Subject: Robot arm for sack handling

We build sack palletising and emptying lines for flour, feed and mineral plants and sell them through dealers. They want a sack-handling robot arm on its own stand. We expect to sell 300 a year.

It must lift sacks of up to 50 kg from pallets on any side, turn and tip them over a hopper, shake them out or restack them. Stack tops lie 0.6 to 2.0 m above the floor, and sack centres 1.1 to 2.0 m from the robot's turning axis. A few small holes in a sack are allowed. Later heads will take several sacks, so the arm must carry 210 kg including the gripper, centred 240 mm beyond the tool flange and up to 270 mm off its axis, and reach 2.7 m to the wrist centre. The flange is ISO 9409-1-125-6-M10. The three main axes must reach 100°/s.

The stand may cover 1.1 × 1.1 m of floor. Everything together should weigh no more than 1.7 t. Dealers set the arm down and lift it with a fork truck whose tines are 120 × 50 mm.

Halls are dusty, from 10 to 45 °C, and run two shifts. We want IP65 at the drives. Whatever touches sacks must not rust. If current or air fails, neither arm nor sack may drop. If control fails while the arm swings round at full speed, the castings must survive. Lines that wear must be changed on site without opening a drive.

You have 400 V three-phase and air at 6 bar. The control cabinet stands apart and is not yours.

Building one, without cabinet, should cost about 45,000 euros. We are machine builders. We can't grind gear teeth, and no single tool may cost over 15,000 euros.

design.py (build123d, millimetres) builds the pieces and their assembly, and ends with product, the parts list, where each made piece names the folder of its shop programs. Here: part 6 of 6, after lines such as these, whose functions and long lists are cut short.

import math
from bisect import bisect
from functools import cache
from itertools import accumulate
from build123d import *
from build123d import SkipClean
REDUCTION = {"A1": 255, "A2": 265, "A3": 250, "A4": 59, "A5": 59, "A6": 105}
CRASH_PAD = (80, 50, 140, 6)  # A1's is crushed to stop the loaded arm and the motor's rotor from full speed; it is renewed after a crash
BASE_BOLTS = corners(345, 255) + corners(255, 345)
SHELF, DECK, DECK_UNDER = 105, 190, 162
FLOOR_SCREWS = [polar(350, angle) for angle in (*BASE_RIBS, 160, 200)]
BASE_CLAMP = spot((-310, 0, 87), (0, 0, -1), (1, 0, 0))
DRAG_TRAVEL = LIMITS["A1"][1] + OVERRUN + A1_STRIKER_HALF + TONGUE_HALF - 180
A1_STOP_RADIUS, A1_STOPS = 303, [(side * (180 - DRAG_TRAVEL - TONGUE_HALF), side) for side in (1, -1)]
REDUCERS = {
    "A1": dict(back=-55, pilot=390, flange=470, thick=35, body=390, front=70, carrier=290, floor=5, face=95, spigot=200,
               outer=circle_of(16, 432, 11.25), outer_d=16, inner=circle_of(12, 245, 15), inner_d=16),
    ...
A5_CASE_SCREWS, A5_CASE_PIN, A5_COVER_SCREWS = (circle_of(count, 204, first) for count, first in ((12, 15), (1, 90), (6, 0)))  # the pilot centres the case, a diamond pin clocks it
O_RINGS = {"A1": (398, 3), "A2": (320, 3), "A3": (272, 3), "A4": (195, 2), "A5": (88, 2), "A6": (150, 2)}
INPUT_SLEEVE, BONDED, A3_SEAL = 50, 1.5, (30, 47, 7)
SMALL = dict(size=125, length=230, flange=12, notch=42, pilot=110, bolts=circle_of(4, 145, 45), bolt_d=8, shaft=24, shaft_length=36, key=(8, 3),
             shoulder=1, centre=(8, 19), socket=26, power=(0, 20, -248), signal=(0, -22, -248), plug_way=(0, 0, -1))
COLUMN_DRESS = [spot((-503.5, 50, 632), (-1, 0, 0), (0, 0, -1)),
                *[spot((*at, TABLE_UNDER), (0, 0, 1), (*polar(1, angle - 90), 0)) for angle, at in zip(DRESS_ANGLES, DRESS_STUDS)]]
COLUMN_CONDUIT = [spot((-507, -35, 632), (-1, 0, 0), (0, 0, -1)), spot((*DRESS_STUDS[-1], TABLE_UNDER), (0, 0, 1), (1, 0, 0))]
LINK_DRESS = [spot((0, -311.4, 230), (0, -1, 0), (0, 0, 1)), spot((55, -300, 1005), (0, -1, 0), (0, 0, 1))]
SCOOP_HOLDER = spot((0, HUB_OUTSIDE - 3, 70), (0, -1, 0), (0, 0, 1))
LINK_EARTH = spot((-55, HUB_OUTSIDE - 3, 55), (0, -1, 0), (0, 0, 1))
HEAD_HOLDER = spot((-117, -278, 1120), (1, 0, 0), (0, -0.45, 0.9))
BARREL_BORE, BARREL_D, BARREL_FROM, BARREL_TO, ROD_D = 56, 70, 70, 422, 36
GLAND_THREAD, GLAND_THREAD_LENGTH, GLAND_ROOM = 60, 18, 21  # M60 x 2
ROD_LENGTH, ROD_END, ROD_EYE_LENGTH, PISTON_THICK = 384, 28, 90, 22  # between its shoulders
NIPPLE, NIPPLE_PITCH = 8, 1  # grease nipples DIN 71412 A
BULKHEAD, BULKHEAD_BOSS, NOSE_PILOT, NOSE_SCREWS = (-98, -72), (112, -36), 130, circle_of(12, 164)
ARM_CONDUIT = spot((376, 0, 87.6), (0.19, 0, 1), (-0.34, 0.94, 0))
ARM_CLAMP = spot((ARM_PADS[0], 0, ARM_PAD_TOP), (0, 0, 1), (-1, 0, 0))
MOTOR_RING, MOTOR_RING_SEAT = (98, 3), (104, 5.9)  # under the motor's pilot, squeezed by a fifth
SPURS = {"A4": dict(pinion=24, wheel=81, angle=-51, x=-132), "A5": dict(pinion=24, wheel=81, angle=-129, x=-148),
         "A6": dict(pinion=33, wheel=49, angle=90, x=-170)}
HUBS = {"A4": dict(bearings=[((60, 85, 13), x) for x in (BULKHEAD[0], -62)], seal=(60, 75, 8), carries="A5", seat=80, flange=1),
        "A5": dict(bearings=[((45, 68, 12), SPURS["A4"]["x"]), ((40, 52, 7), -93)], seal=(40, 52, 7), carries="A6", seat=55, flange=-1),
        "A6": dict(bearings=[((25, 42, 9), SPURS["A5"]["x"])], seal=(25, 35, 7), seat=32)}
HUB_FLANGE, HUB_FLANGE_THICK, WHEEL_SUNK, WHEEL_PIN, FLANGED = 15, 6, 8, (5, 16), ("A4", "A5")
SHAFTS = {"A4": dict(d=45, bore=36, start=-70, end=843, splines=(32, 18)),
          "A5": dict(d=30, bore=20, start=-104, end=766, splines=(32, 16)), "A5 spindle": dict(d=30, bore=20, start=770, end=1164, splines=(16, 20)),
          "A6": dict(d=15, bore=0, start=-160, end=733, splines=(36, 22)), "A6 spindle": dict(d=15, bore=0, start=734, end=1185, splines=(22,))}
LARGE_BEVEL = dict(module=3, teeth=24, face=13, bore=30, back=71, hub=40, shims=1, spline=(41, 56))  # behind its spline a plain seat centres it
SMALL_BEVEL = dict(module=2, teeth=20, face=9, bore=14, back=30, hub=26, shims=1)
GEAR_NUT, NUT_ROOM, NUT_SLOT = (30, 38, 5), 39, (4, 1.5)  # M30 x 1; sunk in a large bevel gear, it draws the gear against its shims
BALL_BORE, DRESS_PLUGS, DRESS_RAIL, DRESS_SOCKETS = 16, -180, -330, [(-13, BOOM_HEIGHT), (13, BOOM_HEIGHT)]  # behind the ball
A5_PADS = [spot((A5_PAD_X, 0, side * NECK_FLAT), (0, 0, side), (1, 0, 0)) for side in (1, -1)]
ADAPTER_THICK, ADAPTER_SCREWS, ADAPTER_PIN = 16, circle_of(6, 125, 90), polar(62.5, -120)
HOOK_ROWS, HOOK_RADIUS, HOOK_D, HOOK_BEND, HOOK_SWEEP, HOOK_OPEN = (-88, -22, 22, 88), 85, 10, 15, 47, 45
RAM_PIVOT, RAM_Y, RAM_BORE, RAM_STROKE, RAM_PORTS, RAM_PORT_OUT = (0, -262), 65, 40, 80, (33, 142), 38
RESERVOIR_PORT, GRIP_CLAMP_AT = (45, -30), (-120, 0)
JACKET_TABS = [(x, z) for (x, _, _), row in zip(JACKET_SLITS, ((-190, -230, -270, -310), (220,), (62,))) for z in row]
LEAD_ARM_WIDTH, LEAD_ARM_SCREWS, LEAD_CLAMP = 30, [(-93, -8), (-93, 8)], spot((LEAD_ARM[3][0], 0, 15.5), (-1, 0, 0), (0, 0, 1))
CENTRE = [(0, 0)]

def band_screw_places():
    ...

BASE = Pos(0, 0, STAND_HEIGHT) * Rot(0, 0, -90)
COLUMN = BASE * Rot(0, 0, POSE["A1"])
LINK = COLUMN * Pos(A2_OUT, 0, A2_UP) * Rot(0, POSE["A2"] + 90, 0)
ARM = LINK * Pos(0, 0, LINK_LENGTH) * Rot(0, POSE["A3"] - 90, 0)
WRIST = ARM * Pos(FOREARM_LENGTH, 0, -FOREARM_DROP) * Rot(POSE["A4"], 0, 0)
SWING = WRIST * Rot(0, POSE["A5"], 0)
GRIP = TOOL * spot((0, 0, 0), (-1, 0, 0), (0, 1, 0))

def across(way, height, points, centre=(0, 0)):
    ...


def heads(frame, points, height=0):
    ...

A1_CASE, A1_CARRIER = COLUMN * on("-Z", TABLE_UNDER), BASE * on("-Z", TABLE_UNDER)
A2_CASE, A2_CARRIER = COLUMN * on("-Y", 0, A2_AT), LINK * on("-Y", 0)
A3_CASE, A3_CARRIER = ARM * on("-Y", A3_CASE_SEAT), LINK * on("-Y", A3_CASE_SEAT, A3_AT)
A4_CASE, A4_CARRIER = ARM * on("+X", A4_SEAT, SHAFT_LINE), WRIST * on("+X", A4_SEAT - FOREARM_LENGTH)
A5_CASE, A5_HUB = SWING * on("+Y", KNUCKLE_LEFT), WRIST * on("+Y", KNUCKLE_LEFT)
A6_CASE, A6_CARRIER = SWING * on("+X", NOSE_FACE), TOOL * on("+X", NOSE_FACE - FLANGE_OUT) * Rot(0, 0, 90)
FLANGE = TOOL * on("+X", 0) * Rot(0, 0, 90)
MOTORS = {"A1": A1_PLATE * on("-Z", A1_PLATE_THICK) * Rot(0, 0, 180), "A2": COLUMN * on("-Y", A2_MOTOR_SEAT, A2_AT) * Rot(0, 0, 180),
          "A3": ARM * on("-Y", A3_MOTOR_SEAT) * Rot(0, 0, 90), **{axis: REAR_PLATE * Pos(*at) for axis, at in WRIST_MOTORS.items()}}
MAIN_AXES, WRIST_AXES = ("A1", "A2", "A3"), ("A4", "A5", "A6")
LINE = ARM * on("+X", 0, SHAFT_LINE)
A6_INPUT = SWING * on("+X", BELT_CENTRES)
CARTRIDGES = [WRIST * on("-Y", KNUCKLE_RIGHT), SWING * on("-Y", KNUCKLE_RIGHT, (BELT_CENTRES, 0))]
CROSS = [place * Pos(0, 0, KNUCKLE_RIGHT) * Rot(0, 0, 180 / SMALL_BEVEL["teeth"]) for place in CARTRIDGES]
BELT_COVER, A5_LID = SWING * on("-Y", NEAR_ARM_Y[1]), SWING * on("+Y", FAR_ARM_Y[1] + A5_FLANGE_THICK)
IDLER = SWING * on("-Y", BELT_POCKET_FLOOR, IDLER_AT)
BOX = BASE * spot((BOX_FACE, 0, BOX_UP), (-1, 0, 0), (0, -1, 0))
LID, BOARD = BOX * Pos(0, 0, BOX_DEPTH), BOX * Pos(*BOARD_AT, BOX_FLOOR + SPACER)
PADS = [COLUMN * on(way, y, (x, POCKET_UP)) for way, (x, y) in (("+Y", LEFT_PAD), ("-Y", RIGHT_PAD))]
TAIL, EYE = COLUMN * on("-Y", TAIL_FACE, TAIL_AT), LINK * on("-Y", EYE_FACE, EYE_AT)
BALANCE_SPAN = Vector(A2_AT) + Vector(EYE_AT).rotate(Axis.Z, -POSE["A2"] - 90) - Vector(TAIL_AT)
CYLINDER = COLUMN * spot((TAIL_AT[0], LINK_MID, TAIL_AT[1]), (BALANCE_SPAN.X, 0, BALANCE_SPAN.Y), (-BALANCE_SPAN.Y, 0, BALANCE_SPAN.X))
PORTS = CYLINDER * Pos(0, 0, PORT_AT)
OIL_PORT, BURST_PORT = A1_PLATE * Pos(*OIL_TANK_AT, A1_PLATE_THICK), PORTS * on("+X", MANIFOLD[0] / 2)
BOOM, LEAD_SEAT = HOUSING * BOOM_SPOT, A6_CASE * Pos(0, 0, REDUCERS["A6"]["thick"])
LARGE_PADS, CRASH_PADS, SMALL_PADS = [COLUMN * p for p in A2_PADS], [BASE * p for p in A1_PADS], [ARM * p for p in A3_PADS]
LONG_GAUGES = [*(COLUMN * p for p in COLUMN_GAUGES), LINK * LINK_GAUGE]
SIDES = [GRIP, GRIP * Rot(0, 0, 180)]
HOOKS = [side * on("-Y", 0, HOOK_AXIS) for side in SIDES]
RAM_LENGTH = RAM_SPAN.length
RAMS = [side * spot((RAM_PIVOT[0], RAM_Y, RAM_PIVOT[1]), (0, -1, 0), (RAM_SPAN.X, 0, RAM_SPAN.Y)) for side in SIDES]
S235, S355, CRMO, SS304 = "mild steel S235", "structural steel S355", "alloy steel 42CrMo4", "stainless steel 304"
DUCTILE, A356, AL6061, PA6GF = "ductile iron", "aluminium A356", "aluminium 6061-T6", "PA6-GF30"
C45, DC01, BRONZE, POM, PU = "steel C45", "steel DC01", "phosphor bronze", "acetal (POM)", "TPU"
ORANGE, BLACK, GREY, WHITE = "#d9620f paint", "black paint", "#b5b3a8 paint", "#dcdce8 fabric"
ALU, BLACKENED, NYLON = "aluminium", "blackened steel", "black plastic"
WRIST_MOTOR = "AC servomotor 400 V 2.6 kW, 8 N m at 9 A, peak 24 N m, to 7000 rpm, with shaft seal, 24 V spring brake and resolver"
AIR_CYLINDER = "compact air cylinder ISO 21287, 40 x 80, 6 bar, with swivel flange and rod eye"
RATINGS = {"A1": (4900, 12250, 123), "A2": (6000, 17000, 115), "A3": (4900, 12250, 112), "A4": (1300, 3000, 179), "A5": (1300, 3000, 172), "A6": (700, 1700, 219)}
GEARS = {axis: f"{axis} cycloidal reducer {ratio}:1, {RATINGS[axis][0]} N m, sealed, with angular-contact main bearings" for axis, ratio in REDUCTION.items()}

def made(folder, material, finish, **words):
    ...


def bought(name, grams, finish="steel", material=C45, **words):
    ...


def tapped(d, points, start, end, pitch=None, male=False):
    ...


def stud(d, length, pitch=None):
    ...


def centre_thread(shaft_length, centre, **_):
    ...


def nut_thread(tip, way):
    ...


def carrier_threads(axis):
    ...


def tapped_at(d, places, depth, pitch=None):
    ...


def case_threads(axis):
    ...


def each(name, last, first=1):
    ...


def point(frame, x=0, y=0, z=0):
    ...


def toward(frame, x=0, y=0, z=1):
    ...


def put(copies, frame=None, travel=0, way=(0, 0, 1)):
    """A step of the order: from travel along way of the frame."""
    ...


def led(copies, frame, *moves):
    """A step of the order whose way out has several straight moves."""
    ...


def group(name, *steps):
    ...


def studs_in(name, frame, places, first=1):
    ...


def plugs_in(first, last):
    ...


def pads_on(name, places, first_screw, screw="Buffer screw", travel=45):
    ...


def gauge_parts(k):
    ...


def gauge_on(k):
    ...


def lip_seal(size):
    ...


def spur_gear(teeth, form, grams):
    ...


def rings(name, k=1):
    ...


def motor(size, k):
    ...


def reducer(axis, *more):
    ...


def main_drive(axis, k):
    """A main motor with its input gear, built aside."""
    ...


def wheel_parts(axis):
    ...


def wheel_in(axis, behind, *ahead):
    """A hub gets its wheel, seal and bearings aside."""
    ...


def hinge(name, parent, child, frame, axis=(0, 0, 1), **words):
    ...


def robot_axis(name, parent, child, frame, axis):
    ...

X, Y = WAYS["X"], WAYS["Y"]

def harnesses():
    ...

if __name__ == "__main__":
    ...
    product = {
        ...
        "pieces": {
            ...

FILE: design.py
            "Wrist motor resolver": bought(WRIST_MOTOR, 200),
            "Wrist motor rotor": bought(WRIST_MOTOR, 2900, threads=centre_thread(**SMALL)),
            "Motor O-ring": {"bought": "ORING {}x{}".format(*MOTOR_RING), "material": "rubber NBR"},
            "Wrist motor screw": {"bought": "ISO4762 M8x25"},
            # A2, link arm and counterbalance
            "A2 reducer case": bought(GEARS["A2"], 42000, ORANGE),
            "A2 reducer carrier": bought(GEARS["A2"], 56000, threads=carrier_threads("A2")),
            "A2 O-ring": {"bought": "ORING {}x{}".format(*O_RINGS["A2"]), "material": "rubber NBR"},
            "A2 input gear": bought(GEARS["A2"], 1050),
            "A2 case screw": {"bought": "ISO4762 M16x60"},
            "Link arm": made("link_arm", DUCTILE, ORANGE),
            "Link screw": {"bought": "ISO4762 M16x60"},
            "Buffer": bought("polyurethane stop pad 56 x 64 x 30, 92 Shore A", 120, "black plastic", PU),
            "Small buffer": bought("polyurethane stop pad 56 x 32 x 30, 92 Shore A", 58, "black plastic", PU),
            "Buffer screw": {"bought": "ISO4762 M6x16"},
            "Tail pin": made("tail_pin", CRMO, BLACKENED),
            "Tail bearing inner ring": bought("sealed roller bearing SL04 5010-PP, 50 x 80 x 40", 320),
            "Tail bearing outer ring": bought("sealed roller bearing SL04 5010-PP, 50 x 80 x 40", 440),
            "Tail cap": made("tail_cap", S235, "zinc steel"),
            "Tail screw": {"bought": "ISO4762 M8x20"},
            "Rear eye": made("rear_eye", S355, BLACK),
            "Barrel": made("barrel", S355, BLACK, threads=tapped(GLAND_THREAD, CENTRE, BARREL_TO, BARREL_TO - GLAND_THREAD_LENGTH, 2)),
            "Manifold": made("manifold", S355, BLACK),
            "Gland": made("gland", BRONZE, "bronze", threads=tapped(GLAND_THREAD, CENTRE, -4, -GLAND_THREAD_LENGTH, 2, male=True)),
            "Gland O-ring": {"bought": "ORING 50x3", "material": "rubber NBR"},
            "Back-up ring": bought("PTFE back-up ring 51.2 x 56 x 1.4, scarf cut", 1, "white plastic", "PTFE", flexible=True),
            "Rod seal": bought("rod seal 36 x 46 x 8", 6, "black rubber", "rubber NBR"),
            "Rod boot": bought("wiper boot 68 / 36", 60, "black rubber", "rubber NBR"),
            "Boot clip": bought("worm-drive hose clamp DIN 3017, 60 to 80", 25),
            "Large port seal": bought("bonded sealing washer 18.7 x 26 x 1.5", 3),
            "Small port seal": bought("bonded sealing washer 10.7 x 16 x 1.5", 1),
            "Accumulator": bought("diaphragm accumulator 0.95 l, 330 bar, nitrogen at 145 bar", 4200, BLACK, threads=stud(18, 14, 1.5)),
            "Pressure gauge": bought("pressure gauge 63, 0 to 400 bar", 200, "white paint", threads=stud(10, 10, 1)),
            "Filling valve": bought("test coupling M10 x 1 with cap", 50, "yellow plastic", threads=stud(10, 10, 1)),
            "Burst disc": bought("burst disc plug M12 x 1.5, 330 bar", 55, "stainless steel", SS304, threads=stud(12, 12, 1.5)),
            "Breather": bought("breather M10 x 1", 25, "yellow plastic", threads=stud(10, 10, 1)),
            "Piston rod": made("piston_rod", CRMO, "chrome", threads=tapped(24, CENTRE, -4, -ROD_END, 2, male=True) + tapped(24, CENTRE, ROD_LENGTH + 4, ROD_LENGTH + ROD_END, 2, male=True)),
            "Piston": made("piston", BRONZE, "bronze", threads=tapped(24, CENTRE, PISTON_THICK, PISTON_THICK - ROD_END - 2, 2)),
            "Piston seal": bought("piston seal 56 x 46", 8, "black rubber", "rubber NBR"),
            "Rod eye": made("rod_eye", S355, BLACK, threads=[{"male": False, "d": 24, "pitch": 2, "from": [ROD_EYE_LENGTH, 0, 0], "to": [ROD_EYE_LENGTH - ROD_END - 2, 0, 0]}]),
            "Eye bearing inner ring": bought("sealed roller bearing SL04 5007-PP, 35 x 62 x 36, between shims DIN 988", 310),
            "Eye bearing outer ring": bought("sealed roller bearing SL04 5007-PP, 35 x 62 x 36, between shims DIN 988", 280),
            "Eye pin": made("eye_pin", CRMO, BLACKENED),
            "Eye screw": {"bought": "ISO4762 M6x16"},
            "Grease nipple": bought("grease nipple DIN 71412 A M8 x 1", 4, "zinc steel", threads=stud(NIPPLE, 5, NIPPLE_PITCH)),
            # A3, forearm and wrist shafts
            "A3 reducer case": bought(GEARS["A3"], 24000, ORANGE),
            "A3 reducer carrier": bought(GEARS["A3"], 26000, threads=carrier_threads("A3")),
            "A3 O-ring": {"bought": "ORING {}x{}".format(*O_RINGS["A3"]), "material": "rubber NBR"},
            "A3 input gear": bought(GEARS["A3"], 1400),
            "A3 input seal": lip_seal(A3_SEAL),
            "A3 case screw": {"bought": "ISO4762 M12x50"},
            "Forearm": made("forearm", A356, ORANGE),
            "Motor plate": made("motor_plate", AL6061, ORANGE),
            "Motor plate screw": {"bought": "ISO4762 M8x25"},
            "Dowel": {"bought": "ISO2338 10x24"},
            "A4 pinion": spur_gear(SPURS["A4"]["pinion"], "with hub, bore 24 with keyway", 510),
            "A4 wheel": spur_gear(SPURS["A4"]["wheel"], "bore 80, drilled", 1640),
            "A4 hub": made("a4_hub", CRMO, "steel"),
            "A4 tube": made("a4_tube", CRMO, "steel"),
            "A5 pinion": spur_gear(SPURS["A5"]["pinion"], "with hub, bore 24 with keyway", 415),
            "A5 wheel": spur_gear(SPURS["A5"]["wheel"], "bore 55, drilled", 1940),
            "A5 hub": made("a5_hub", CRMO, "steel"),
            "A5 tube": made("a5_tube", CRMO, "steel"),
            "A6 pinion": spur_gear(SPURS["A6"]["pinion"], "with hub, bore 24 with keyway", 460),
            "A6 wheel": spur_gear(SPURS["A6"]["wheel"], "bore 32 with keyway", 730),
            "A6 hub": made("a6_hub", CRMO, "steel"),
            "A6 shaft": made("a6_shaft", CRMO, "steel"),
            "A5 spindle": made("a5_spindle", CRMO, "steel", threads=nut_thread(SHAFTS["A5 spindle"]["end"], -1)),
            "A6 spindle": made("a6_spindle", CRMO, "steel"),
            "A5 muff": made("a5_muff", CRMO, "steel"),
            "A6 muff": made("a6_muff", CRMO, "steel"),
            "Wheel screw": {"bought": "ISO4762 M5x12"},
            "Wheel pin": bought("coiled spring pin ISO 8750, 5 x 16", 2, BLACKENED, "spring steel"),
            "Pinion cap": made("pinion_cap", S355, BLACKENED),
            "A4 draw screw": {"bought": "ISO10642 M8x60"},
            "A5 draw screw": {"bought": "ISO10642 M8x45"},
            "A6 draw screw": {"bought": "ISO10642 M8x20"},
            "Key": bought("parallel key DIN 6885 A 5 x 5 x 12", 2),
            "Bulkhead bearing inner ring": bought("ball bearing 61912 C3, 60 x 85 x 13", 80),
            "Bulkhead bearing outer ring": bought("ball bearing 61912 C3, 60 x 85 x 13", 120),
            "Bearing spacer": made("bearing_spacer", S355, "steel"),
            "A5 wheel bearing inner ring": bought("ball bearing 61909 C3, 45 x 68 x 12", 55),
            "A5 wheel bearing outer ring": bought("ball bearing 61909 C3, 45 x 68 x 12", 80),
            "A5 hub bearing inner ring": bought("ball bearing 61808 C3, 40 x 52 x 7", 14),
            "A5 hub bearing outer ring": bought("ball bearing 61808 C3, 40 x 52 x 7", 20),
            "A6 wheel bearing inner ring": bought("ball bearing 61905 C3, 25 x 42 x 9", 18),
            "A6 wheel bearing outer ring": bought("ball bearing 61905 C3, 25 x 42 x 9", 27),
            "Plate bearing inner ring": bought("ball bearing 61906 C3, 30 x 47 x 9", 20),
            "Plate bearing outer ring": bought("ball bearing 61906 C3, 30 x 47 x 9", 30),
            "Plate shim pack": bought("shims DIN 988, 37 x 47", 3),
            **{f"{axis} shaft seal": lip_seal(hub["seal"]) for axis, hub in HUBS.items()},
            "Hub cap": bought("end cap seal 22 x 7", 4, "black rubber", "rubber NBR"),
            "Outer needle bush": bought("sealed drawn cup needle bearing HK 3014-RS", 27),
            "Inner needle bush": bought("sealed drawn cup needle bearing HK 1514-RS", 13),
            "Steady bush": bought("drive-shaft bush 15, bronze liner in a rubber sleeve", 9, "black rubber", "rubber NBR"),
            "Front thrust bearing": bought("needle thrust bearing AXK 1528 between two washers, with shims DIN 988", 16),
            "Rear thrust washer": bought("thrust washer 15 x 24 x 1, PTFE faced", 2),
            "Shaft circlip": bought("retaining clip DIN 471 15 x 1", 1, BLACKENED, "spring steel", flexible=True),
            "Tube circlip": bought("retaining clip DIN 471 30 x 1.5", 4, BLACKENED, "spring steel", flexible=True),
            # Wrist
            "Wrist housing": made("wrist_housing", AL6061, ORANGE),
            "Wrist housing screw": {"bought": "ISO4762 M10x35"},
            "A4 reducer case": bought(GEARS["A4"], 8000, ORANGE, threads=case_threads("A4")),
            "A4 reducer carrier": bought(GEARS["A4"], 11000, threads=carrier_threads("A4")),
            "A4 O-ring": {"bought": "ORING {}x{}".format(*O_RINGS["A4"]), "material": "rubber NBR"},
            "A4 input sleeve": bought(GEARS["A4"], 850),
            "A4 case screw": {"bought": "ISO4762 M10x80"},
            "Wrist body": made("wrist_body", DUCTILE, ORANGE),
            "Wrist body screw": {"bought": "ISO4762 M10x45"},
            "Neck bearing inner ring": bought("ball bearing 6006-2RS C3, 30 x 55 x 13", 46),
            "Neck bearing outer ring": bought("ball bearing 6006-2RS C3, 30 x 55 x 13", 69),
            "Neck circlip": bought("retaining clip DIN 472 55 x 2", 9, BLACKENED, "spring steel", flexible=True),
            "Large mitre gear": bought("case-hardened, ground mitre gear, module 3, 24 teeth, bore splined 30 x 1", 420),
            "Gear nut": made("gear_nut", CRMO, BLACKENED, threads=tapped(GEAR_NUT[0], CENTRE, 0, GEAR_NUT[2], 1)),
            "Small mitre gear": bought("case-hardened, ground mitre gear, module 2, 20 teeth, bore 14 with keyway", 75),
            "Large shim pack": bought("shims DIN 988, 30 x 42", 5),
            "Small shim pack": bought("shims DIN 988, 14 x 20", 1),
            "Sealing cap": bought("end cap seal 80 x 8", 40, "black rubber", "rubber NBR"),
            "Swing frame": made("swing_frame", A356, ORANGE),
            "A5 reducer case": bought(GEARS["A5"], 5500, ORANGE, threads=tapped_at(5, heads(A5_CASE.inverse() * A5_LID, A5_COVER_SCREWS), 12)),
            "A5 reducer carrier": bought(GEARS["A5"], 7500),
            "A5 O-ring": {"bought": "ORING {}x{}".format(*O_RINGS["A5"]), "material": "rubber NBR"},
            "A5 input shaft": bought(GEARS["A5"], 700, threads=nut_thread(LARGE_BEVEL["spline"][0] - GEAR_NUT[2], 1)),
            "A5 carrier screw": {"bought": "ISO4762 M10x70"},
            "A5 cover": made("a5_cover", AL6061, ORANGE),
            "A5 cover screw": {"bought": "ISO4762 M5x16"},
            "A5 case screw": {"bought": "ISO4762 M8x30"},
            "Cartridge": made("cartridge", C45, BLACKENED),
            "Cartridge screw": {"bought": "ISO4762 M5x30"},
            "Cross shaft": made("cross_shaft", CRMO, "steel"),
            "Cross bearing inner ring": bought("ball bearing 6002-2RS C3, 15 x 32 x 9", 12),
            "Cross bearing outer ring": bought("ball bearing 6002-2RS C3, 15 x 32 x 9", 18),
            "Swing bearing inner ring": bought("ball bearing 61814-2RS C3, 70 x 90 x 10", 56),
            "Swing bearing outer ring": bought("ball bearing 61814-2RS C3, 70 x 90 x 10", 84),
            "Plain pulley": bought("steel toothed pulley HTD 40-5M-25, without flanges", 550),
            "Flanged pulley": bought("steel toothed pulley HTD 40-5M-25, flanged", 600),
            "Pulley key": bought("parallel key DIN 6885 A 5 x 5 x 20", 4),
            "Pulley washer": bought("large washer 5.3 x 20 x 1.5", 3),
            "Pulley screw": {"bought": "ISO4762 M5x12"},
            "Idler hub": bought("toothed idler HTD 20-5M-25 on eccentric hub", 70),
            "Idler wheel": bought("toothed idler HTD 20-5M-25 on eccentric hub", 65),
            "Idler screw": {"bought": "ISO7380 M8x45"},
            "Belt": bought("high-torque toothed belt HTD 425-5M-25", 42, "black rubber", "rubber CR"),
            "Belt cover": made("belt_cover", AL6061, ORANGE),
            "Cover screw": {"bought": "ISO4762 M5x16"},
            "A6 reducer case": bought(GEARS["A6"], 4500, BLACKENED, threads=case_threads("A6") + tapped_at(5, heads(Pos(), LEAD_ARM_SCREWS, REDUCERS["A6"]["thick"]), 12)),
            "A6 reducer carrier": bought(GEARS["A6"], 3800, threads=carrier_threads("A6")),
            "A6 O-ring": {"bought": "ORING {}x{}".format(*O_RINGS["A6"]), "material": "rubber NBR"},
            "A6 input shaft": bought(GEARS["A6"], 130),
            "A6 case screw": {"bought": "ISO4762 M8x30"},
            "Tool flange": made("tool_flange", CRMO, BLACKENED),
            "Flange screw": {"bought": "ISO4762 M10x25"},
            "Wrist buffer": bought("polyurethane stop pad 62 x 26 x 8, 92 Shore A", 14, "black plastic", PU),
            "Wrist buffer screw": {"bought": "ISO4762 M4x10"},
            # Plugs, zeroing cartridges and harness holders
            "Oil plug": bought("taper plug DIN 906 M12 x 1.5", 7, threads=stud(12, 10, 1.5)),
            "Zeroing cartridge": bought("mastering gauge cartridge M8 with sprung probe, 56 long", 26, threads=stud(8, 8)),
            "Short zeroing cartridge": bought("mastering gauge cartridge M8 with sprung probe, 18 long", 16, threads=stud(8, 8)),
            "Gauge bracket": made("gauge_bracket", C45, BLACKENED),
            "Bracket screw": {"bought": "ISO4762 M4x25"},
            "Axis clamp": bought("cable clamp 38 on long M10 stud", 160, NYLON, PA6GF, threads=stud(10, 12)),
            "Dress holder": bought("conduit holder 40 on M10 stud", 180, NYLON, PA6GF, threads=stud(10, 12)),
            "Conduit holder": bought("conduit holder 32 on M10 stud", 130, NYLON, PA6GF, threads=stud(10, 12)),
            "Scoop holder": bought("conduit holder 32 on long M10 stud", 160, NYLON, PA6GF, threads=stud(10, 12)),
            "Head holder": bought("conduit holder 32 on M10 post", 240, NYLON, PA6GF, threads=stud(10, 12)),
            "Arm clamp": bought("cable clamp 21 on M10 stud", 90, NYLON, PA6GF, threads=stud(10, 12)),
            "Wrist dress holder": bought("ball-joint conduit holder 17 on M16 post, with rail, plug plate and end ring", 2400, NYLON, PA6GF,
                                         threads=stud(16, 19.2) + tapped_at(16, across("+X", DRESS_PLUGS, DRESS_SOCKETS), 5, 1.5)),
            "Tool feed-through": bought("M12 panel feed-through, 4 poles", 35, "nickel", "brass C360", threads=stud(16, 14, 1.5)),
            # Gripper
            "Adapter": made("adapter", AL6061, ALU),
            "Adapter screw": {"bought": "ISO4762 M10x30"},
            "Mast": made("mast", AL6061, ALU),
            "Gusset": made("gusset", AL6061, ALU),
            "Valve shelf": made("valve_shelf", AL6061, ALU),
            "Deck plate": made("deck_plate", AL6061, ALU),
            "Sole plate": made("sole_plate", AL6061, ALU),
            "Post": made("post", AL6061, ALU),
            "Bearing block": made("bearing_block", AL6061, ALU),
            "Bush": bought("flanged plain bush 16 x 20 x 22", 4, "dark grey plastic", POM),
            "Deck screw": {"bought": "ISO4762 M8x25"},
            "Sole screw": {"bought": "ISO10642 M8x25", "finish": "stainless steel", "material": SS304},  # it touches the sack
            "Hook shaft": made("hook_shaft", SS304, "stainless steel"),
            "Hook": made("hook", SS304, "stainless steel"),
            "Lever": made("lever", SS304, "stainless steel"),
            "Lever pin": bought("shoulder screw ISO 7379 10 x 16", 24, threads=stud(8, 13)),
            "Pivot pin": made("pivot_pin", SS304, "stainless steel"),
            "Pivot washer": bought("large washer ISO 7093, 6.4 x 18 x 1.6", 3),
            "Pivot screw": {"bought": "ISO4762 M6x10"},
            "Air cylinder": bought(AIR_CYLINDER, 680, ALU, AL6061),
            "Air cylinder rod": bought(AIR_CYLINDER, 240),
            "Valve box": bought("valve box with spring-return 5/2 solenoid valve 24 V 2 W, check valve and pressure switch", 1400, "#cfcfca paint", AL6061, threads=tapped(12, [RESERVOIR_PORT], 0, 14, 1.5)),
            "Valve screw": {"bought": "ISO4762 M6x16"},
            "Air reservoir": bought("air reservoir 0.1 l, 16 bar", 230, "stainless steel", SS304, threads=tapped(12, CENTRE, 0, 10, 1.5, male=True)),
            "Gripper clamp": bought("cable clamp 14 on M10 stud", 70, NYLON, PA6GF, threads=stud(10, 12)),
            "Lead arm": made("lead_arm", AL6061, ALU),
            "Lead arm screw": {"bought": "ISO4762 M5x35"},
            # Jacket
            "Jacket left": made("jacket_left", "fabric", WHITE),
            "Jacket right": made("jacket_right", "fabric", WHITE),
            "Jacket side": made("jacket_side", "fabric", WHITE),
            "Jacket tab": bought("hook-and-loop tab 40 x 30", 1, WHITE, "fabric"),
            "Hood left": made("hood_left", "fabric", WHITE),
            "Hood right": made("hood_right", "fabric", WHITE),
            "Sleeve outer": made("sleeve_outer", "fabric", WHITE),
            "Sleeve inner": made("sleeve_inner", "fabric", WHITE),
            "Arm cuff": bought("elastic band, sewn into the cuff", 30, WHITE, "fabric"),
            "Wrist cuff": bought("elastic band, sewn into the cuff", 30, WHITE, "fabric"),
            "Flange cuff": bought("elastic band, sewn into the cuff", 30, "black fabric", "fabric"),
            "Sleeve cuff": bought("elastic band, sewn into the cuff", 30, WHITE, "fabric"),
        },
        "bodies": {
            "base": ["Base-1", "Top plate-1"],
            "drag ring": ["Drag ring-1"],
            "link arm": ["Earth screw-3", "A2 reducer carrier-1", "Link arm-1", *each("Link screw", 24), "Eye bearing inner ring-1", "Eye pin-1",
                *each("Eye screw", 2), "Grease nipple-1", "A3 reducer carrier-1", "Zeroing cartridge-3", *each("Dress holder", 6, 5), "Scoop holder-1",
                "Head holder-1", "Sleeve outer-1", "Sleeve inner-1", "Sleeve cuff-1"],
            "column": ["A1 reducer case-1", "A1 O-ring-1", *each("A1 case screw", 12), "Striker-1", *each("Striker screw", 2),
                *each("Striker foot screw", 2), "Striker pin-1", "Striker diamond pin-1", "Oil tank-1", "Column-1", "Dress plate-1",
                *each("Dress plate screw", 8), "A1 motor flange-1", "Dowel-2", "Small diamond pin-1", *each("Motor flange screw", 4), *each("Pocket plate", 2),
                "Outrigger-1", *each("Fork pocket", 2), *each("Pocket screw", 8), *each("Main motor stator", 2), *each("Main motor brake", 2),
                *each("Main motor resolver", 2), *each("Main input seal", 2), *each("Main motor screw", 8), "A2 reducer case-1", "A2 O-ring-1",
                *each("A2 case screw", 20), *each("Buffer", 2), *each("Buffer screw", 4), "Tail pin-1", "Tail bearing inner ring-1", "Tail cap-1",
                *each("Tail screw", 4), *each("Oil plug", 11, 9), "Bonded seal-4", *each("Zeroing cartridge", 2), "Axis clamp-1", *each("Dress holder", 4),
                *each("Conduit holder", 2)],
            "A1 rotor": ["A1 input gear-1", "Main motor rotor-1", "Bonded seal-1", "A1 draw screw-1"],
            "forearm": ["Main motor stator-3", "Main motor brake-3", "Main motor resolver-3", "A3 input seal-1", *each("Main motor screw", 12, 9),
                *each("Wrist motor stator", 3), *each("Wrist motor brake", 3), *each("Wrist motor resolver", 3), *each("Motor O-ring", 3),
                *each("Wrist motor screw", 12), *each("Small buffer", 2), *each("Buffer screw", 12, 9), "A3 reducer case-1", "A3 O-ring-1",
                *each("A3 case screw", 16), "Forearm-1", "Motor plate-1", *each("Motor plate screw", 8), "Dowel-1", "Small diamond pin-2",
                "Plate bearing outer ring-1", "Plate shim pack-1",
                *each("Bulkhead bearing outer ring", 2), *each("A4 shaft seal", 2), "Wrist housing-1", *each("Wrist housing screw", 12), "A4 reducer case-1",
                "A4 O-ring-1", *each("A4 case screw", 12), *each("Oil plug", 8), *gauge_parts(1), "Conduit holder-3", "Arm clamp-1",
                "Wrist dress holder-1", "Tool feed-through-1", "Air coupling-2", "Jacket left-1", "Jacket right-1", "Jacket side-1",
                *each("Jacket tab", len(JACKET_TABS)), "Arm cuff-1"],
            "A2 rotor": ["Main motor rotor-2", "Bonded seal-2", "A2 draw screw-1", "A2 input gear-1"],
            "A3 rotor": ["Main motor rotor-3", "Bonded seal-3", "A3 draw screw-1", "A3 input gear-1"],
            "A4 rotor": ["Wrist motor rotor-1", "A4 pinion-1", "Pinion cap-1", "A4 draw screw-1"],
            "A5 rotor": ["Wrist motor rotor-2", "A5 pinion-1", "Pinion cap-2", "A5 draw screw-1"],
            "A6 rotor": ["Wrist motor rotor-3", "A6 pinion-1", "Pinion cap-3", "A6 draw screw-1"],
            "balancer": ["Tail bearing outer ring-1", "Rear eye-1", "Barrel-1", "Manifold-1", "Gland-1", "Gland O-ring-1", "Back-up ring-1", "Rod seal-1", "Rod boot-1",
                "Boot clip-1", *each("Accumulator", 2), "Pressure gauge-1", "Filling valve-1", "Breather-1", "Oil plug-12", "Burst disc-1", "Bonded seal-5",
                *each("Large port seal", 2), *each("Small port seal", 2), "Grease nipple-2"],
            "balancer rod": ["Piston rod-1", "Piston-1", "Piston seal-1", "Rod eye-1", "Eye bearing outer ring-1"],
            "tool": ["Small diamond pin-3", "A6 reducer carrier-1", "Tool flange-1", *each("Flange screw", 6), "Adapter-1", *each("Adapter screw", 6), "Mast-1",
                *each("Gusset", 2), "Valve shelf-1", "Deck plate-1", "Sole plate-1", *each("Post", 4), *each("Bearing block", 4), *each("Bush", 4),
                *each("Deck screw", 12), *each("Sole screw", 4), "Pivot pin-1", *each("Pivot washer", 2), *each("Pivot screw", 2), "Valve box-1",
                *each("Valve screw", 4), "Air reservoir-1", "Gripper clamp-1"],
            "A4 shaft": [*wheel_parts("A4"), "A4 tube-1", *each("Bulkhead bearing inner ring", 2), "Bearing spacer-1", "A5 wheel bearing outer ring-1",
                "A5 hub bearing outer ring-1", "A5 shaft seal-1", "Outer needle bush-1", "A4 input sleeve-1"],
            "A5 shaft": [*wheel_parts("A5"), "A5 tube-1", "A5 muff-1", "A5 spindle-1", "A5 wheel bearing inner ring-1", "A6 wheel bearing outer ring-1", "A6 shaft seal-1",
                "Inner needle bush-1", *each("Steady bush", 4), "Neck bearing inner ring-1", *each("Tube circlip", 3), "Large shim pack-1",
                "Large mitre gear-1", "Gear nut-1", "A5 hub bearing inner ring-1"],
            "A6 shaft": [*wheel_parts("A6"), "A6 shaft-1", "A6 muff-1", "A6 spindle-1", "A6 wheel bearing inner ring-1", "Hub cap-1", "Key-1", "Rear thrust washer-1",
                *each("Shaft circlip", 2), "Front thrust bearing-1", "Small mitre gear-1", "Plate bearing inner ring-1"],
            **{name: [f"Cross shaft-{k}", f"Key-{k + 1}", f"Small mitre gear-{k + 1}", f"Small shim pack-{k}", *each("Cross bearing inner ring", 2 * k, 2 * k - 1),
                      f"{kind} pulley-1", f"Pulley key-{k}", f"Pulley washer-{k}", f"Pulley screw-{k}"]
               for k, name, kind in ((1, "centre shaft", "Plain"), (2, "front shaft", "Flanged"))},
            "wrist": ["A4 reducer carrier-1", "A4 shaft seal-3", "Wrist body-1", *each("Wrist body screw", 12), "Neck bearing outer ring-1", "Neck circlip-1",
                "Sealing cap-1", "A5 reducer carrier-1", "A5 O-ring-1", *each("A5 carrier screw", 12), "Cartridge-1", *each("Cartridge screw", 4),
                *each("Cross bearing outer ring", 2), "Swing bearing inner ring-1", *each("Wrist buffer", 2), *each("Wrist buffer screw", 4),
                "Oil plug-13", *gauge_parts(2), "Wrist cuff-1"],
            "A5 input": ["Large mitre gear-2", "Gear nut-2", "Large shim pack-2", "A5 input shaft-1"],
            "A6 input": ["Small mitre gear-4", "Small shim pack-3", "Key-4", "A6 input shaft-1"],
            "swing": ["Swing frame-1", "A5 reducer case-1", "A5 cover-1", *each("A5 cover screw", 6), *each("A5 case screw", 12), "Small diamond pin-4",
                "Cartridge-2", *each("Cartridge screw", 8, 5),
                *each("Cross bearing outer ring", 4, 3), "Swing bearing outer ring-1", "Idler hub-1", "Idler screw-1", "Belt-1", "Belt cover-1",
                *each("Cover screw", 8), "A6 reducer case-1", "A6 O-ring-1", *each("A6 case screw", 12), "Oil plug-14", *gauge_parts(3),
                "Lead arm-1", *each("Lead arm screw", 2), "Gripper clamp-2", "Hood left-1", "Hood right-1", "Flange cuff-1"],
            "idler": ["Idler wheel-1"],
            "right hooks": ["Hook shaft-1", *each("Hook", 4), "Lever-1", "Lever pin-1"],
            "left hooks": ["Hook shaft-2", *each("Hook", 8, 5), "Lever-2", "Lever pin-2"],
            "right cylinder": ["Air cylinder-1"],
            "left cylinder": ["Air cylinder-2"],
            "right rod": ["Air cylinder rod-1"],
            "left rod": ["Air cylinder rod-2"],
        },
        # Screws are grade 12.9 at the reducers, stainless A2-70 in the sole's face and 8.8 elsewhere, all with medium threadlocker; the earth screws seat on ring lugs, on bare metal
        "joins": [
            *[[f"Leg-{k}", other, "weld"] for k in range(1, 5) for other in (f"Foot plate-{k}", "Top plate-1")],  # MAG fillets
            *[[f"Rail-{k + 1}", f"Leg-{(k + end) % 4 + 1}", "weld"] for k in range(8) for end in (0, 1)],
            ["Pocket plate-1", "Fork pocket-1", "weld"], ["Pocket plate-2", "Outrigger-1", "weld"], ["Outrigger-1", "Fork pocket-2", "weld"],
            ["Barrel-1", "Rear eye-1", "weld"], ["Barrel-1", "Manifold-1", "weld"],  # pressure-tight MAG seams
            *[["Mast-1", other, "weld"] for other in ("Adapter-1", "Valve shelf-1", "Deck plate-1", "Gusset-1", "Gusset-2")],  # TIG
            *[[f"Gusset-{k}", other, "weld"] for k in (1, 2) for other in ("Adapter-1", "Valve shelf-1")],
            *[[f"Hook-{k + 1}", f"Hook shaft-{k // 4 + 1}", "weld"] for k in range(8)],
            *[[f"Lever-{k}", f"Hook shaft-{k}", "weld"] for k in (1, 2)],
            # Dowels, keys, bushes, the large seals and the inner rings on plain shafts are tight by their standard tolerances, and drawn at nominal size
            *[[a, b, "press"] for a, b in (
                ("Locating pin-1", "Top plate-1"), ("Diamond pin-1", "Top plate-1"), ("Dowel-1", "Forearm-1"), ("Small diamond pin-2", "Forearm-1"), ("Small diamond pin-3", "Tool flange-1"),
                ("Main input seal-1", "A1 motor flange-1"), ("Main input seal-2", "Column-1"), ("A3 input seal-1", "Forearm-1"),
                *[(pin, "A1 reducer case-1") for pin in ("Dowel-2", "Small diamond pin-1", "Striker pin-1", "Striker diamond pin-1")],
                *zip(each("A4 shaft seal", 3), ("Forearm-1", *reducer("A4"))), ("A5 shaft seal-1", "A4 hub-1"), ("A6 shaft seal-1", "A5 hub-1"), ("Hub cap-1", "A6 hub-1"),
                ("Tail pin-1", "Column-1"), ("Tail bearing inner ring-1", "Tail pin-1"), ("Tail bearing outer ring-1", "Rear eye-1"),
                ("Eye bearing outer ring-1", "Rod eye-1"), ("Box grommet-1", "Connector box-1"),
                ("Rod boot-1", "Gland-1"),  # only stretched on, and held by its clip
                ("A4 input sleeve-1", "A4 tube-1"), ("Key-4", "A6 input shaft-1"),
                *zip(each("Key", 3) + each("Pulley key", 2), ["A6 spindle-1", *each("Cross shaft", 2) * 2]),
                *[pair for k in (1, 2) for pair in zip(rings("Bulkhead bearing", k), ("A4 hub-1", "Forearm-1"))],
                *[pair for name in ("A5 wheel bearing", "A5 hub bearing") for pair in zip(rings(name), ("A5 hub-1", "A4 hub-1"))],
                *zip(rings("A6 wheel bearing"), ("A6 hub-1", "A5 hub-1")), *[(copy, "A6 hub-1") for copy in ("Plate bearing inner ring-1", "A6 wheel-1", "Key-5")],
                *[(f"Wheel pin-{k + 1}", f"{FLANGED[k // 2]} hub-1") for k in range(4)],
                ("Plain pulley-1", "Cross shaft-1"), ("Flanged pulley-1", "Cross shaft-2"), ("Small diamond pin-4", "Swing frame-1"),
                ("Neck bearing inner ring-1", "A5 spindle-1"), ("Neck bearing outer ring-1", "Wrist body-1"),
                ("Outer needle bush-1", "A4 input sleeve-1"), ("Inner needle bush-1", "A5 spindle-1"), *zip(each("Steady bush", 4), ["A5 tube-1"] * 3 + ["A5 spindle-1"]),
                ("Large mitre gear-1", "A5 spindle-1"), ("Large mitre gear-2", "A5 input shaft-1"),
                *zip(each("Small mitre gear", 4), ("A6 spindle-1", "Cross shaft-1", "Cross shaft-2", "A6 input shaft-1")),
                *[(f"Cross bearing inner ring-{k + 1}", f"Cross shaft-{k // 2 + 1}") for k in range(4)],
                *[(f"Cross bearing outer ring-{k + 1}", f"Cartridge-{k // 2 + 1}") for k in range(4)],
                ("Swing bearing inner ring-1", "Cartridge-1"), ("Swing bearing outer ring-1", "Swing frame-1"),
                ("Sealing cap-1", "Wrist body-1"),
                *zip(each("Bush", 4), each("Bearing block", 4)))],
            ["Boot clip-1", "Rod boot-1", "clamp"],
            # The side panel's seam, and one seam of jacket, hood and sleeve and of their cuffs, is a hook-and-loop strip, by which they come off
            ["Jacket left-1", "Jacket right-1", "sew"], ["Jacket side-1", "Jacket right-1", "sew"], *[[tab, "Jacket side-1", "sew"] for tab in each("Jacket tab", len(JACKET_TABS))],
            ["Hood left-1", "Hood right-1", "sew"], ["Sleeve outer-1", "Sleeve inner-1", "sew"],
            *[join for cuff, cloth, core in (("Arm", "Jacket left", "A4 reducer case"), ("Wrist", "Hood left", "Wrist body"), ("Flange", "Hood left", "A6 reducer case"),
                                             ("Sleeve", "Sleeve outer", "Link arm"))
              for join in ([f"{cuff} cuff-1", f"{core}-1", "tie"], [f"{cloth}-1", f"{cuff} cuff-1", "sew"])],
            ["Hood right-1", "Wrist cuff-1", "sew"], ["Hood right-1", "Flange cuff-1", "sew"], ["Jacket right-1", "Arm cuff-1", "sew"], ["Sleeve inner-1", "Sleeve cuff-1", "sew"],
        ],
        "joints": [
            robot_axis("A1", "base", "column", A1_CASE, (0, 0, -1)),
            robot_axis("A2", "column", "link arm", A2_CASE, (0, 0, -1)),
            robot_axis("A3", "link arm", "forearm", A3_CASE, (0, 0, -1)),
            robot_axis("A4", "forearm", "wrist", A4_CASE, (0, 0, 1)),
            robot_axis("A5", "wrist", "swing", WRIST, Y),
            robot_axis("A6", "swing", "tool", A6_CASE, (0, 0, 1)),
            hinge("drag ring", "base", "drag ring", BASE * Pos(0, 0, DECK), range=[-DRAG_TRAVEL, DRAG_TRAVEL], lifts_off=True),  # its weight keeps it on the deck
            *[hinge(f"{axis} motor", "column" if axis in ("A1", "A2") else "forearm", f"{axis} rotor", frame) for axis, frame in MOTORS.items()],
            hinge("A4 shaft", "forearm", "A4 shaft", LINE * Pos(0, 0, BULKHEAD[0])),
            hinge("A5 shaft", "wrist", "A5 shaft", WRIST * Pos(-LARGE_BEVEL["back"], 0, 0), X),
            hinge("A6 shaft", "wrist", "A6 shaft", WRIST * Pos(-SMALL_BEVEL["back"], 0, 0), X),
            hinge("A5 input", "wrist", "A5 input", A5_HUB),
            hinge("centre shaft", "wrist", "centre shaft", CARTRIDGES[0]),
            hinge("front shaft", "swing", "front shaft", CARTRIDGES[1]),
            hinge("idler", "swing", "idler", IDLER),
            hinge("A6 input", "swing", "A6 input", A6_CASE),
            hinge("balancer tilt", "column", "balancer", CYLINDER, Y),
            {"name": "balancer stroke", "type": "slide", "on": "balancer", "moves": "balancer rod", "at": point(PORTS), "axis": toward(CYLINDER), "range": [-46, 240]},
            *[joint for side, shaft, ram in zip(("right", "left"), HOOKS, RAMS) for joint in (
                hinge(f"{side} hooks", "tool", f"{side} hooks", shaft),
                hinge(f"{side} cylinder tilt", "tool", f"{side} cylinder", ram),
                {"name": f"{side} stroke", "type": "slide", "on": f"{side} cylinder", "moves": f"{side} rod", "at": point(ram, 160), "axis": toward(ram, *X), "range": [0, RAM_STROKE]})],
        ],
        "followers": [{"joint": "drag ring", "between": ["Drag ring-1", "Striker-1"], "pushed": True}],
        "stops": [{"joint": "drag ring", "at": -side * DRAG_TRAVEL, "between": ["Drag ring-1", f"Crash buffer-{k}"]} for k, (_, side) in enumerate(A1_STOPS, 1)],
        "loops": [
            {"between": ["balancer rod", "link arm"], "at": point(CYLINDER, z=BALANCE_SPAN.length), "axis": toward(EYE)},
            *[{"between": [f"{side} rod", f"{side} hooks"], "at": point(ram, RAM_LENGTH), "axis": toward(ram)} for side, ram in zip(("right", "left"), RAMS)],
        ],
        "couples": [
            *[{"follows": f"{axis} motor", "drive": axis, "ratio": -REDUCTION[axis], "between": [f"{axis} input gear-1", f"{axis} reducer {part}-1"], "unit": True}
              for axis, part in zip(MAIN_AXES, ("case", "carrier", "case"))],
            {"follows": "A4 shaft", "drive": "A4", "ratio": -REDUCTION["A4"], "between": ["A4 input sleeve-1", "A4 reducer carrier-1"], "unit": True},
            {"follows": "A5 input", "drive": "A5", "ratio": REDUCTION["A5"], "between": ["A5 input shaft-1", "A5 reducer case-1"], "unit": True},
            {"follows": "A6 input", "drive": "A6", "ratio": -REDUCTION["A6"], "between": ["A6 input shaft-1", "A6 reducer carrier-1"], "unit": True},
            {"follows": "A5 shaft", "drive": "A5 input", "ratio": 1, "between": ["Large mitre gear-1", "Large mitre gear-2"]},
            {"follows": "front shaft", "drive": "A6 input", "ratio": -1, "between": ["Small mitre gear-3", "Small mitre gear-4"]},
            {"follows": "centre shaft", "drive": "front shaft", "between": ["Plain pulley-1", "Flanged pulley-1"], "belt": "Belt-1"},
            {"follows": "idler", "drive": "front shaft", "between": ["Idler wheel-1", "Flanged pulley-1"], "belt": "Belt-1"},
            {"follows": "A6 shaft", "drive": "centre shaft", "ratio": 1, "between": ["Small mitre gear-1", "Small mitre gear-2"]},
            *[{"follows": f"{axis} motor", "drive": f"{axis} shaft", "ratio": -s["wheel"] / s["pinion"], "between": [f"{axis} pinion-1", f"{axis} wheel-1"]} for axis, s in SPURS.items()],
        ],
        # A2's figures are its motor's and reducer's alone: the counterbalance adds its own. The A6 motor turns with A4 as well as with A5
        "drives": [
            *[{"joint": axis, "by": motor(("Main", "Wrist")[k // 3], k % 3 + 1)[:2], "rated": rated, "peak": peak, "speed": speed, "brake": True,
               **{"A5": {"with": "A4"}, "A6": {"with": "A5"}}.get(axis, {})} for k, (axis, (rated, peak, speed)) in enumerate(RATINGS.items())],
            *[{"joint": f"{side} stroke", "by": [f"Air cylinder-{k}", f"Air cylinder rod-{k}"], "rated": 686, "peak": 754, "speed": 400} for k, side in ((1, "right"), (2, "left"))],
        ],
        # The arm's rating; its load may also lie 270 off the flange's axis. The hook gripper is rated for sacks of 50 kg
        "tools": [{"on": "Tool flange-1", "at": point(FLANGE, z=240), "payload_kg": 210}],
        "slings": [["Hood left-1", "wrist", "swing"], ["Hood right-1", "wrist", "swing"]],
        "harnesses": harnesses(),
        "order": [
            group("pedestal",
                  put(each("Foot plate", 4)), put(each("Leg", 4), BASE, 100),
                  *[put([f"Rail-{k + 1}", f"Rail-{k + 5}"], Rot(0, 0, 90 * k), 150, Y) for k in range(4)],
                  put("Top plate-1", BASE, 50)),
            put("@pedestal"), put(each("Anchor", 16), BASE, 60),  # the studs are bonded into the floor first
            put(["Locating pin-1", "Diamond pin-1"], BASE, 40),
            # The robot is built and wired on a stand, and then lifted onto the pedestal
            group("robot",

                  group("turret",
                        put("Column-1"), put("A1 O-ring-1", A1_CASE, 40), put(reducer("A1"), A1_CASE, 100), put(each("A1 case screw", 12), A1_CASE, 80),
                        put("Dress plate-1", A1_CASE, 120), put(each("Dress plate screw", 8), A1_CASE, 40),
                        put(["Striker pin-1", "Striker diamond pin-1"], A1_CASE, 40), put("Striker-1", A1_CASE, 80), put(each("Striker screw", 2) + each("Striker foot screw", 2), A1_CASE, 140),
                        *plugs_in(11, 11), put("Drag ring-1", A1_CASE, 60),
                        put("Cable tube-1", A1_CASE, 200), put("Base-1", A1_CASE, 100), put(each("A1 carrier screw", 12), A1_CASE, 200),
                        *studs_in("Base clamp", BASE, [BASE_CLAMP]), *pads_on("Crash buffer", CRASH_PADS, 5, travel=CRASH_PAD[2] + 15)),
                  put("@turret"),
                  put("Guard band-2", BASE, 400, X), put("Guard band-1", BASE, -400, X), *studs_in("Band screw", BASE, band_screw_places()),
                  put("Connector box-1", BOX, 50), put(each("Box screw", 4) + each("Earth screw", 2) + ["Box grommet-1"], BOX, 260), put(each("Board spacer", 6), BOX, 260),
                  put("Resolver board-1", BOX, 260), put(each("Board screw", 6), BOX, 260),
                  put(["Dowel-2", "Small diamond pin-1"], COLUMN, 600), put("A1 motor flange-1", COLUMN, 600), put(each("Motor flange screw", 4), COLUMN, 600), put("Main input seal-1", COLUMN, 600),
                  put("Bonded seal-4", COLUMN, 600), put("Oil tank-1", COLUMN, 600),
                  put("Main input seal-2", COLUMN, 300, Y), *plugs_in(9, 10), *pads_on("Buffer", LARGE_PADS, 1),
                  put("A2 O-ring-1", A2_CASE, 200), put(reducer("A2"), A2_CASE, 200), put(each("A2 case screw", 20), A2_CASE, 200),
                  *[step for k, axis in enumerate(("A1", "A2"), 1) for step in (
                      main_drive(axis, k), put(f"@{axis} drive", MOTORS[axis], -600), put(each("Main motor screw", 4 * k, 4 * k - 3), MOTORS[axis], -500))],
                  put("Link arm-1", A2_CASE, 200), put(each("Link screw", 12), A2_CASE, 200),
                  # Seats of bearings and hubs of gears are warmed before they are joined, so no force passes through the balls
                  group("wrist",
                        put(reducer("A4", "A4 input sleeve-1")), put("A4 shaft seal-2", LINE, -20), put(["A4 shaft seal-3", "Outer needle bush-1"], LINE, 40),
                        put("A4 O-ring-1", LINE, -40), *plugs_in(7, 8),
                        put("Wrist body-1", LINE, 30), put(each("Wrist body screw", 12), LINE, 60),
                        group("middle tube", put("A5 spindle-1"), put("Steady bush-4", LINE, -30), put("Inner needle bush-1", LINE, 20),
                              put("Tube circlip-1", LINE, 60), put(rings("Neck bearing"), LINE, 60), put("Tube circlip-2", LINE, 50)),
                        put("@middle tube", LINE, 550), *[put(copy, LINE, 160) for copy in ("Neck circlip-1", "Large shim pack-1", "Large mitre gear-1", "Gear nut-1")],
                        group("inner shaft", put("A6 spindle-1"), put("Front thrust bearing-1", LINE, 30), put("Key-1", LINE, 10, X), put("Small mitre gear-1", LINE, 30)),
                        put("@inner shaft", LINE, 580), put("Rear thrust washer-1", LINE, -50), put("Shaft circlip-1", LINE, -50),
                        put("Sealing cap-1", LINE, 40), *plugs_in(13, 13),
                        *pads_on("Wrist buffer", [WRIST * p for p in A5_PADS], 1, "Wrist buffer screw"),
                        put("Swing frame-1", SWING, 260, X),
                        group("A5 gear", put(reducer("A5", "A5 input shaft-1")), put("A5 O-ring-1", A5_HUB, -50),
                              *[put(copy, A5_HUB, -50) for copy in ("Large shim pack-2", "Large mitre gear-2", "Gear nut-2")]),
                        put("Small diamond pin-4", A5_HUB, 30), put("@A5 gear", A5_HUB, 120), put(each("A5 carrier screw", 12), A5_HUB, 90), put(each("A5 case screw", 12), A5_HUB, 60),
                        put("A5 cover-1", A5_HUB, 20), put(each("A5 cover screw", 6), A5_HUB, 30),
                        *[step for k, shaft in enumerate(CROSS, 1) for step in (
                            group(f"cartridge {k}", put(f"Cross shaft-{k}"), put(rings("Cross bearing", 2 * k - 1), shaft, -30), put(f"Cartridge-{k}", shaft, 90),
                                  put(rings("Cross bearing", 2 * k), shaft, 45), put(f"Small shim pack-{k}", shaft, -30),
                                  put([f"Key-{k + 1}", f"Pulley key-{k}"], shaft, 40, X), put(f"Small mitre gear-{k + 1}", shaft, -30)),
                            put(f"@cartridge {k}", shaft, 130), put(each("Cartridge screw", 4 * k, 4 * k - 3), shaft, 90))],
                        put(rings("Swing bearing"), BELT_COVER, 70), put(["Plain pulley-1", "Flanged pulley-1"], BELT_COVER, 60),
                        put(each("Pulley washer", 2), BELT_COVER, 30), put(each("Pulley screw", 2), BELT_COVER, 30),
                        {"put": ["Belt-1"], "in_place": "wound"},  # an endless belt: hooked slack over the flanged pulley and slid onto the plain one
                        put(["Idler hub-1", "Idler wheel-1"], IDLER, 60), put("Idler screw-1", IDLER, 60),
                        put("Belt cover-1", BELT_COVER, 20), put(each("Cover screw", 8), BELT_COVER, 30),
                        group("A6 gear", put(reducer("A6", "A6 input shaft-1")), put("Small shim pack-3", A6_CASE, -30), put("Key-4", A6_INPUT, 110, X),
                              put("Small mitre gear-4", A6_CASE, -30), put("A6 O-ring-1", A6_CASE, -50)),
                        put("@A6 gear", A6_CASE, 60), put(each("A6 case screw", 12), A6_CASE, 50),
                        put("Tool flange-1", FLANGE, 20), put(each("Flange screw", 6) + ["Small diamond pin-3"], FLANGE, 50),
                        *plugs_in(14, 14), *gauge_on(1), *gauge_on(2), *gauge_on(3),
                        put("A6 muff-1", LINE, -40), put("A6 shaft-1", LINE, -40), put("A5 muff-1", LINE, -970),
                        group("A5 line", put("A5 tube-1"), put(each("Steady bush", 3), LINE, -900)),
                        put("@A5 line", LINE, -940), put("A4 tube-1", LINE, -1020), put(["Tube circlip-3", "Shaft circlip-2"], LINE, -60)),
                  group("arm",
                        put("Forearm-1"), put("A4 shaft seal-1", LINE, -150),
                        *wheel_in("A4", ["A5 shaft seal-1"], rings("Bulkhead bearing"), "Bearing spacer-1", rings("Bulkhead bearing", 2)),
                        *wheel_in("A5", ["A6 shaft seal-1"], rings("A5 wheel bearing"), rings("A5 hub bearing")),
                        *wheel_in("A6", ["Hub cap-1", rings("Plate bearing")], rings("A6 wheel bearing")),
                        put(["Dowel-1", "Small diamond pin-2"], LINE, -30), group("rear plate", put("Motor plate-1"), put("Plate shim pack-1", LINE, 20)),
                        put("@rear plate", LINE, -40), put(each("Motor plate screw", 8), LINE, -40), put(each("Motor O-ring", 3), LINE, -30),
                        *[step for k, axis in enumerate(WRIST_AXES, 1) for step in (
                            group(f"{axis} drive", put(motor("Wrist", k)), *[put(copy, LINE, 70) for copy in (f"{axis} pinion-1", f"Pinion cap-{k}", f"{axis} draw screw-1")]),
                            put(f"@{axis} drive", LINE, -110))],
                        put(each("Wrist motor screw", 12), LINE, -280),
                        put("Wrist housing-1", LINE, 30), put(each("Wrist housing screw", 12), LINE, 120),
                        put("@wrist", LINE, 1020), *[led(f"A4 case screw-{k}", LINE, (0, 0, 96), (u, v, 0)) for k, (u, v) in enumerate(REDUCERS["A4"]["outer"], 1)],
                        put("A3 input seal-1", A3_CASE, 90),
                        put("A3 O-ring-1", A3_CASE, 30), put(reducer("A3"), A3_CASE, 90), put(each("A3 case screw", 16), A3_CASE, 90), *pads_on("Small buffer", SMALL_PADS, 9),
                        main_drive("A3", 3), put("@A3 drive", MOTORS["A3"], -320), put(each("Main motor screw", 12, 9), MOTORS["A3"], -280),
                        *plugs_in(1, 6), *studs_in("Conduit holder", ARM, [ARM_CONDUIT], 3), *studs_in("Arm clamp", ARM, [ARM_CLAMP])),
                  put("@arm", A3_CASE, -100), put(each("Link screw", 24, 13), A3_CASE, 160),
                  *[put(f"Zeroing cartridge-{k}", place, 60) for k, place in enumerate(LONG_GAUGES, 1)], led("Axis clamp-1", COLUMN, (0, 35, 0), (0, 0, 400)),
                  *studs_in("Dress holder", COLUMN, COLUMN_DRESS), *studs_in("Conduit holder", COLUMN, COLUMN_CONDUIT),
                  put("Tail pin-1", TAIL, 100),
                  group("counterbalance",
                        put("Barrel-1"), put("Rear eye-1", CYLINDER, -30), put("Manifold-1", CYLINDER, 90),
                        group("rod", put("Piston rod-1"), put("Piston-1", CYLINDER, -40), put("Piston seal-1", CYLINDER, -30)),
                        put("@rod", CYLINDER, 340),
                        group("gland", put("Gland-1"), put("Back-up ring-1", CYLINDER, -20), put("Gland O-ring-1", CYLINDER, -20),
                              {"put": ["Rod seal-1"], "in_place": "opened"}),  # folded to a kidney shape, it opens out in its groove
                        put("@gland", CYLINDER, 220), put("Rod boot-1", CYLINDER, 180), put("Boot clip-1", CYLINDER, 180), put("Rod eye-1", CYLINDER, 40),
                        put(rings("Tail bearing"), TAIL, 80), put(rings("Eye bearing"), TAIL, 70), put(each("Large port seal", 2), CYLINDER, -20),
                        put(each("Accumulator", 2), CYLINDER, -20), put(each("Small port seal", 2), TAIL, 30), put(["Pressure gauge-1", "Filling valve-1"], TAIL, 30),
                        put(["Breather-1", "Grease nipple-2", "Bonded seal-5"], CYLINDER, 30, X), put("Burst disc-1", BURST_PORT, 30), *plugs_in(12, 12)),
                  {**put("@counterbalance", TAIL, 200), "turn": {"at": point(TAIL), "axis": toward(TAIL), "angle": -13}},
                  put("Tail cap-1", TAIL, 40), put(each("Tail screw", 4), TAIL, 50), put("Eye pin-1", EYE, 150), put([*each("Eye screw", 2), "Grease nipple-1"], EYE, 40),
                  group("left pocket", put("Pocket plate-1"), put("Fork pocket-1", PADS[0], 30)),
                  group("right pocket", put("Pocket plate-2"), put("Outrigger-1", PADS[1], 30), put("Fork pocket-2", PADS[1], 30)),
                  put("@left pocket", PADS[0], 100), put(each("Pocket screw", 4), PADS[0], 50),
                  led("@right pocket", COLUMN, (0, -20, 0), (25, 0, -54), (0, -400, 0)), led(each("Pocket screw", 8, 5), COLUMN, (0, -45, 0), (-900, 0, 0)),
                  *studs_in("Scoop holder", LINK, [SCOOP_HOLDER]), *studs_in("Head holder", LINK, [HEAD_HOLDER]), *studs_in("Earth screw", LINK, [LINK_EARTH], 3),
                  {"put": ["Sleeve cuff-1"], "in_place": "tied"}, {"put": ["Sleeve inner-1"], "in_place": "tied"}, put("Sleeve outer-1", LINK, -200, Y),
                  *studs_in("Dress holder", LINK, LINK_DRESS, 5),
                  put("Wrist dress holder-1", BOOM, 60), put(["Tool feed-through-1", "Air coupling-2"], BOOM, 30, X),
                  group("sockets", put("Socket plate-1"), put(["Motor socket-1", "Air coupling-1", *each("Signal socket", 2)], LID, 30), put(each("Socket screw", 4), LID, 40)),
                  put("Lid cord-1", LID, 20), put("@sockets", LID, 45), put(each("Socket plate screw", 4), LID, 40),
                  put("Service gasket-1", LID, 20), put("Service cover-1", LID, 20), put(each("Service screw", 6), LID, 30),
                  put("Floor plate-1", BASE, -60), put(each("Floor screw", len(FLOOR_SCREWS)), BASE, -30)),
            put("@robot", BASE, 100),
            *[led(f"Base {name}-{k}", BASE, (0, 0, 140), (*at, 0)) for name in ("washer", "bolt") for k, at in enumerate(BASE_BOLTS, 1)],
            put("Lead arm-1", LEAD_SEAT, 50), put(each("Lead arm screw", 2), LEAD_SEAT, 45), *studs_in("Gripper clamp", LEAD_SEAT, [LEAD_CLAMP], 2),
            group("gripper",
                  put("Mast-1"), put("Valve shelf-1", GRIP, 260), put("Deck plate-1", GRIP, -30), put("Adapter-1", GRIP, 30),
                  *[put(f"Gusset-{k}", side, 80, X) for k, side in enumerate(SIDES, 1)],
                  *[step for k, shaft in enumerate(HOOKS, 1) for step in (
                      group(f"hooks {k}", put(f"Hook shaft-{k}"), put(f"Lever-{k}", shaft, -110),
                            put(each("Hook", 4 * k, 4 * k - 3), shaft * Rot(0, 0, HOOK_OPEN), 30, X),
                            *[put(f"{name}-{2 * k - end}", shaft, -30 if end else 30) for name in ("Bush", "Bearing block") for end in (1, 0)]),
                      put(f"@hooks {k}", GRIP, -60))],
                  put(each("Post", 4), GRIP, -30), put(each("Deck screw", 12), GRIP, 40), put("Sole plate-1", GRIP, -40), put(each("Sole screw", 4), GRIP, -40),
                  put("Pivot pin-1", GRIP, 130, Y),
                  *[step for k, ram in enumerate(RAMS, 1) for step in (
                      {**put([f"Air cylinder-{k}", f"Air cylinder rod-{k}"], ram, -140), "turn": {"at": point(ram), "axis": toward(ram), "angle": 22}},
                      put(f"Pivot washer-{k}", ram, -30), put(f"Pivot screw-{k}", ram, -30),
                      led(f"Lever pin-{k}", SIDES[k - 1], (0, 29, 0), (0, 0, 60), (0, 120, 0)))],
                  put(["Valve box-1", "Gripper clamp-1"], GRIP, 40), put(each("Valve screw", 4), GRIP, 120), put("Air reservoir-1", GRIP, -30)),
            put("@gripper", FLANGE, 40), *[led(f"Adapter screw-{k}", GRIP, (0, 0, -40), (0, math.copysign(200, y), 0)) for k, (_, y) in enumerate(ADAPTER_SCREWS, 1)],
            *[{"put": [f"{cuff} cuff-1"], "in_place": "tied"} for cuff in ("Arm", "Wrist", "Flange")],
            put("Jacket left-1", ARM, 450, Y), {"put": ["Jacket right-1"], "in_place": "tied"}, {"put": ["Jacket side-1"], "in_place": "tied"},
            {"put": each("Jacket tab", len(JACKET_TABS)), "in_place": "tied"},
            put("Hood left-1", WRIST, 200, Y), put("Hood right-1", WRIST, -200, Y),
        ],
        "show": [
            {"move": {"A1": 45, "A2": 90, "A3": -76, "A5": -14, "A6": 90}, "seconds": 1.4},
            {"move": {"right stroke": RAM_STROKE, "left stroke": RAM_STROKE}, "seconds": 0.4},
            {"move": {"A2": 50, "A3": -62, "A5": 12}, "seconds": 0.8},
            {"move": {"A1": -120, "A6": -60}, "seconds": 1.6},
            {"move": {"A4": 30, "A5": -12}, "seconds": 0.4},
            {"move": {"A4": -30, "A5": 0}, "seconds": 0.4},
            {"move": {"A4": 0, "A5": 12, "right stroke": 0, "left stroke": 0}, "seconds": 0.4},
            {"move": {"A1": 0, "A2": 0, "A3": 0, "A5": 0, "A6": 0}, "seconds": 1.3},
        ],
        "stands": False,
        "mounted": each("Foot plate", 4) + each("Anchor", 16),
        # The arm's 1070 kg, and an estimate of 390 kg for pedestal, fork pockets, gripper and jacket
        "spec": {"grams": 1460000, "volts": 400, "mates": [["Tool flange-1", "PCD 125"]],
                 "loads": [{"on": "Tool flange-1", "newtons": 2060, "way": [0, 0, -1], "at": point(FLANGE)}, {"in": "Barrel-1", "bar": 330}]},
    }
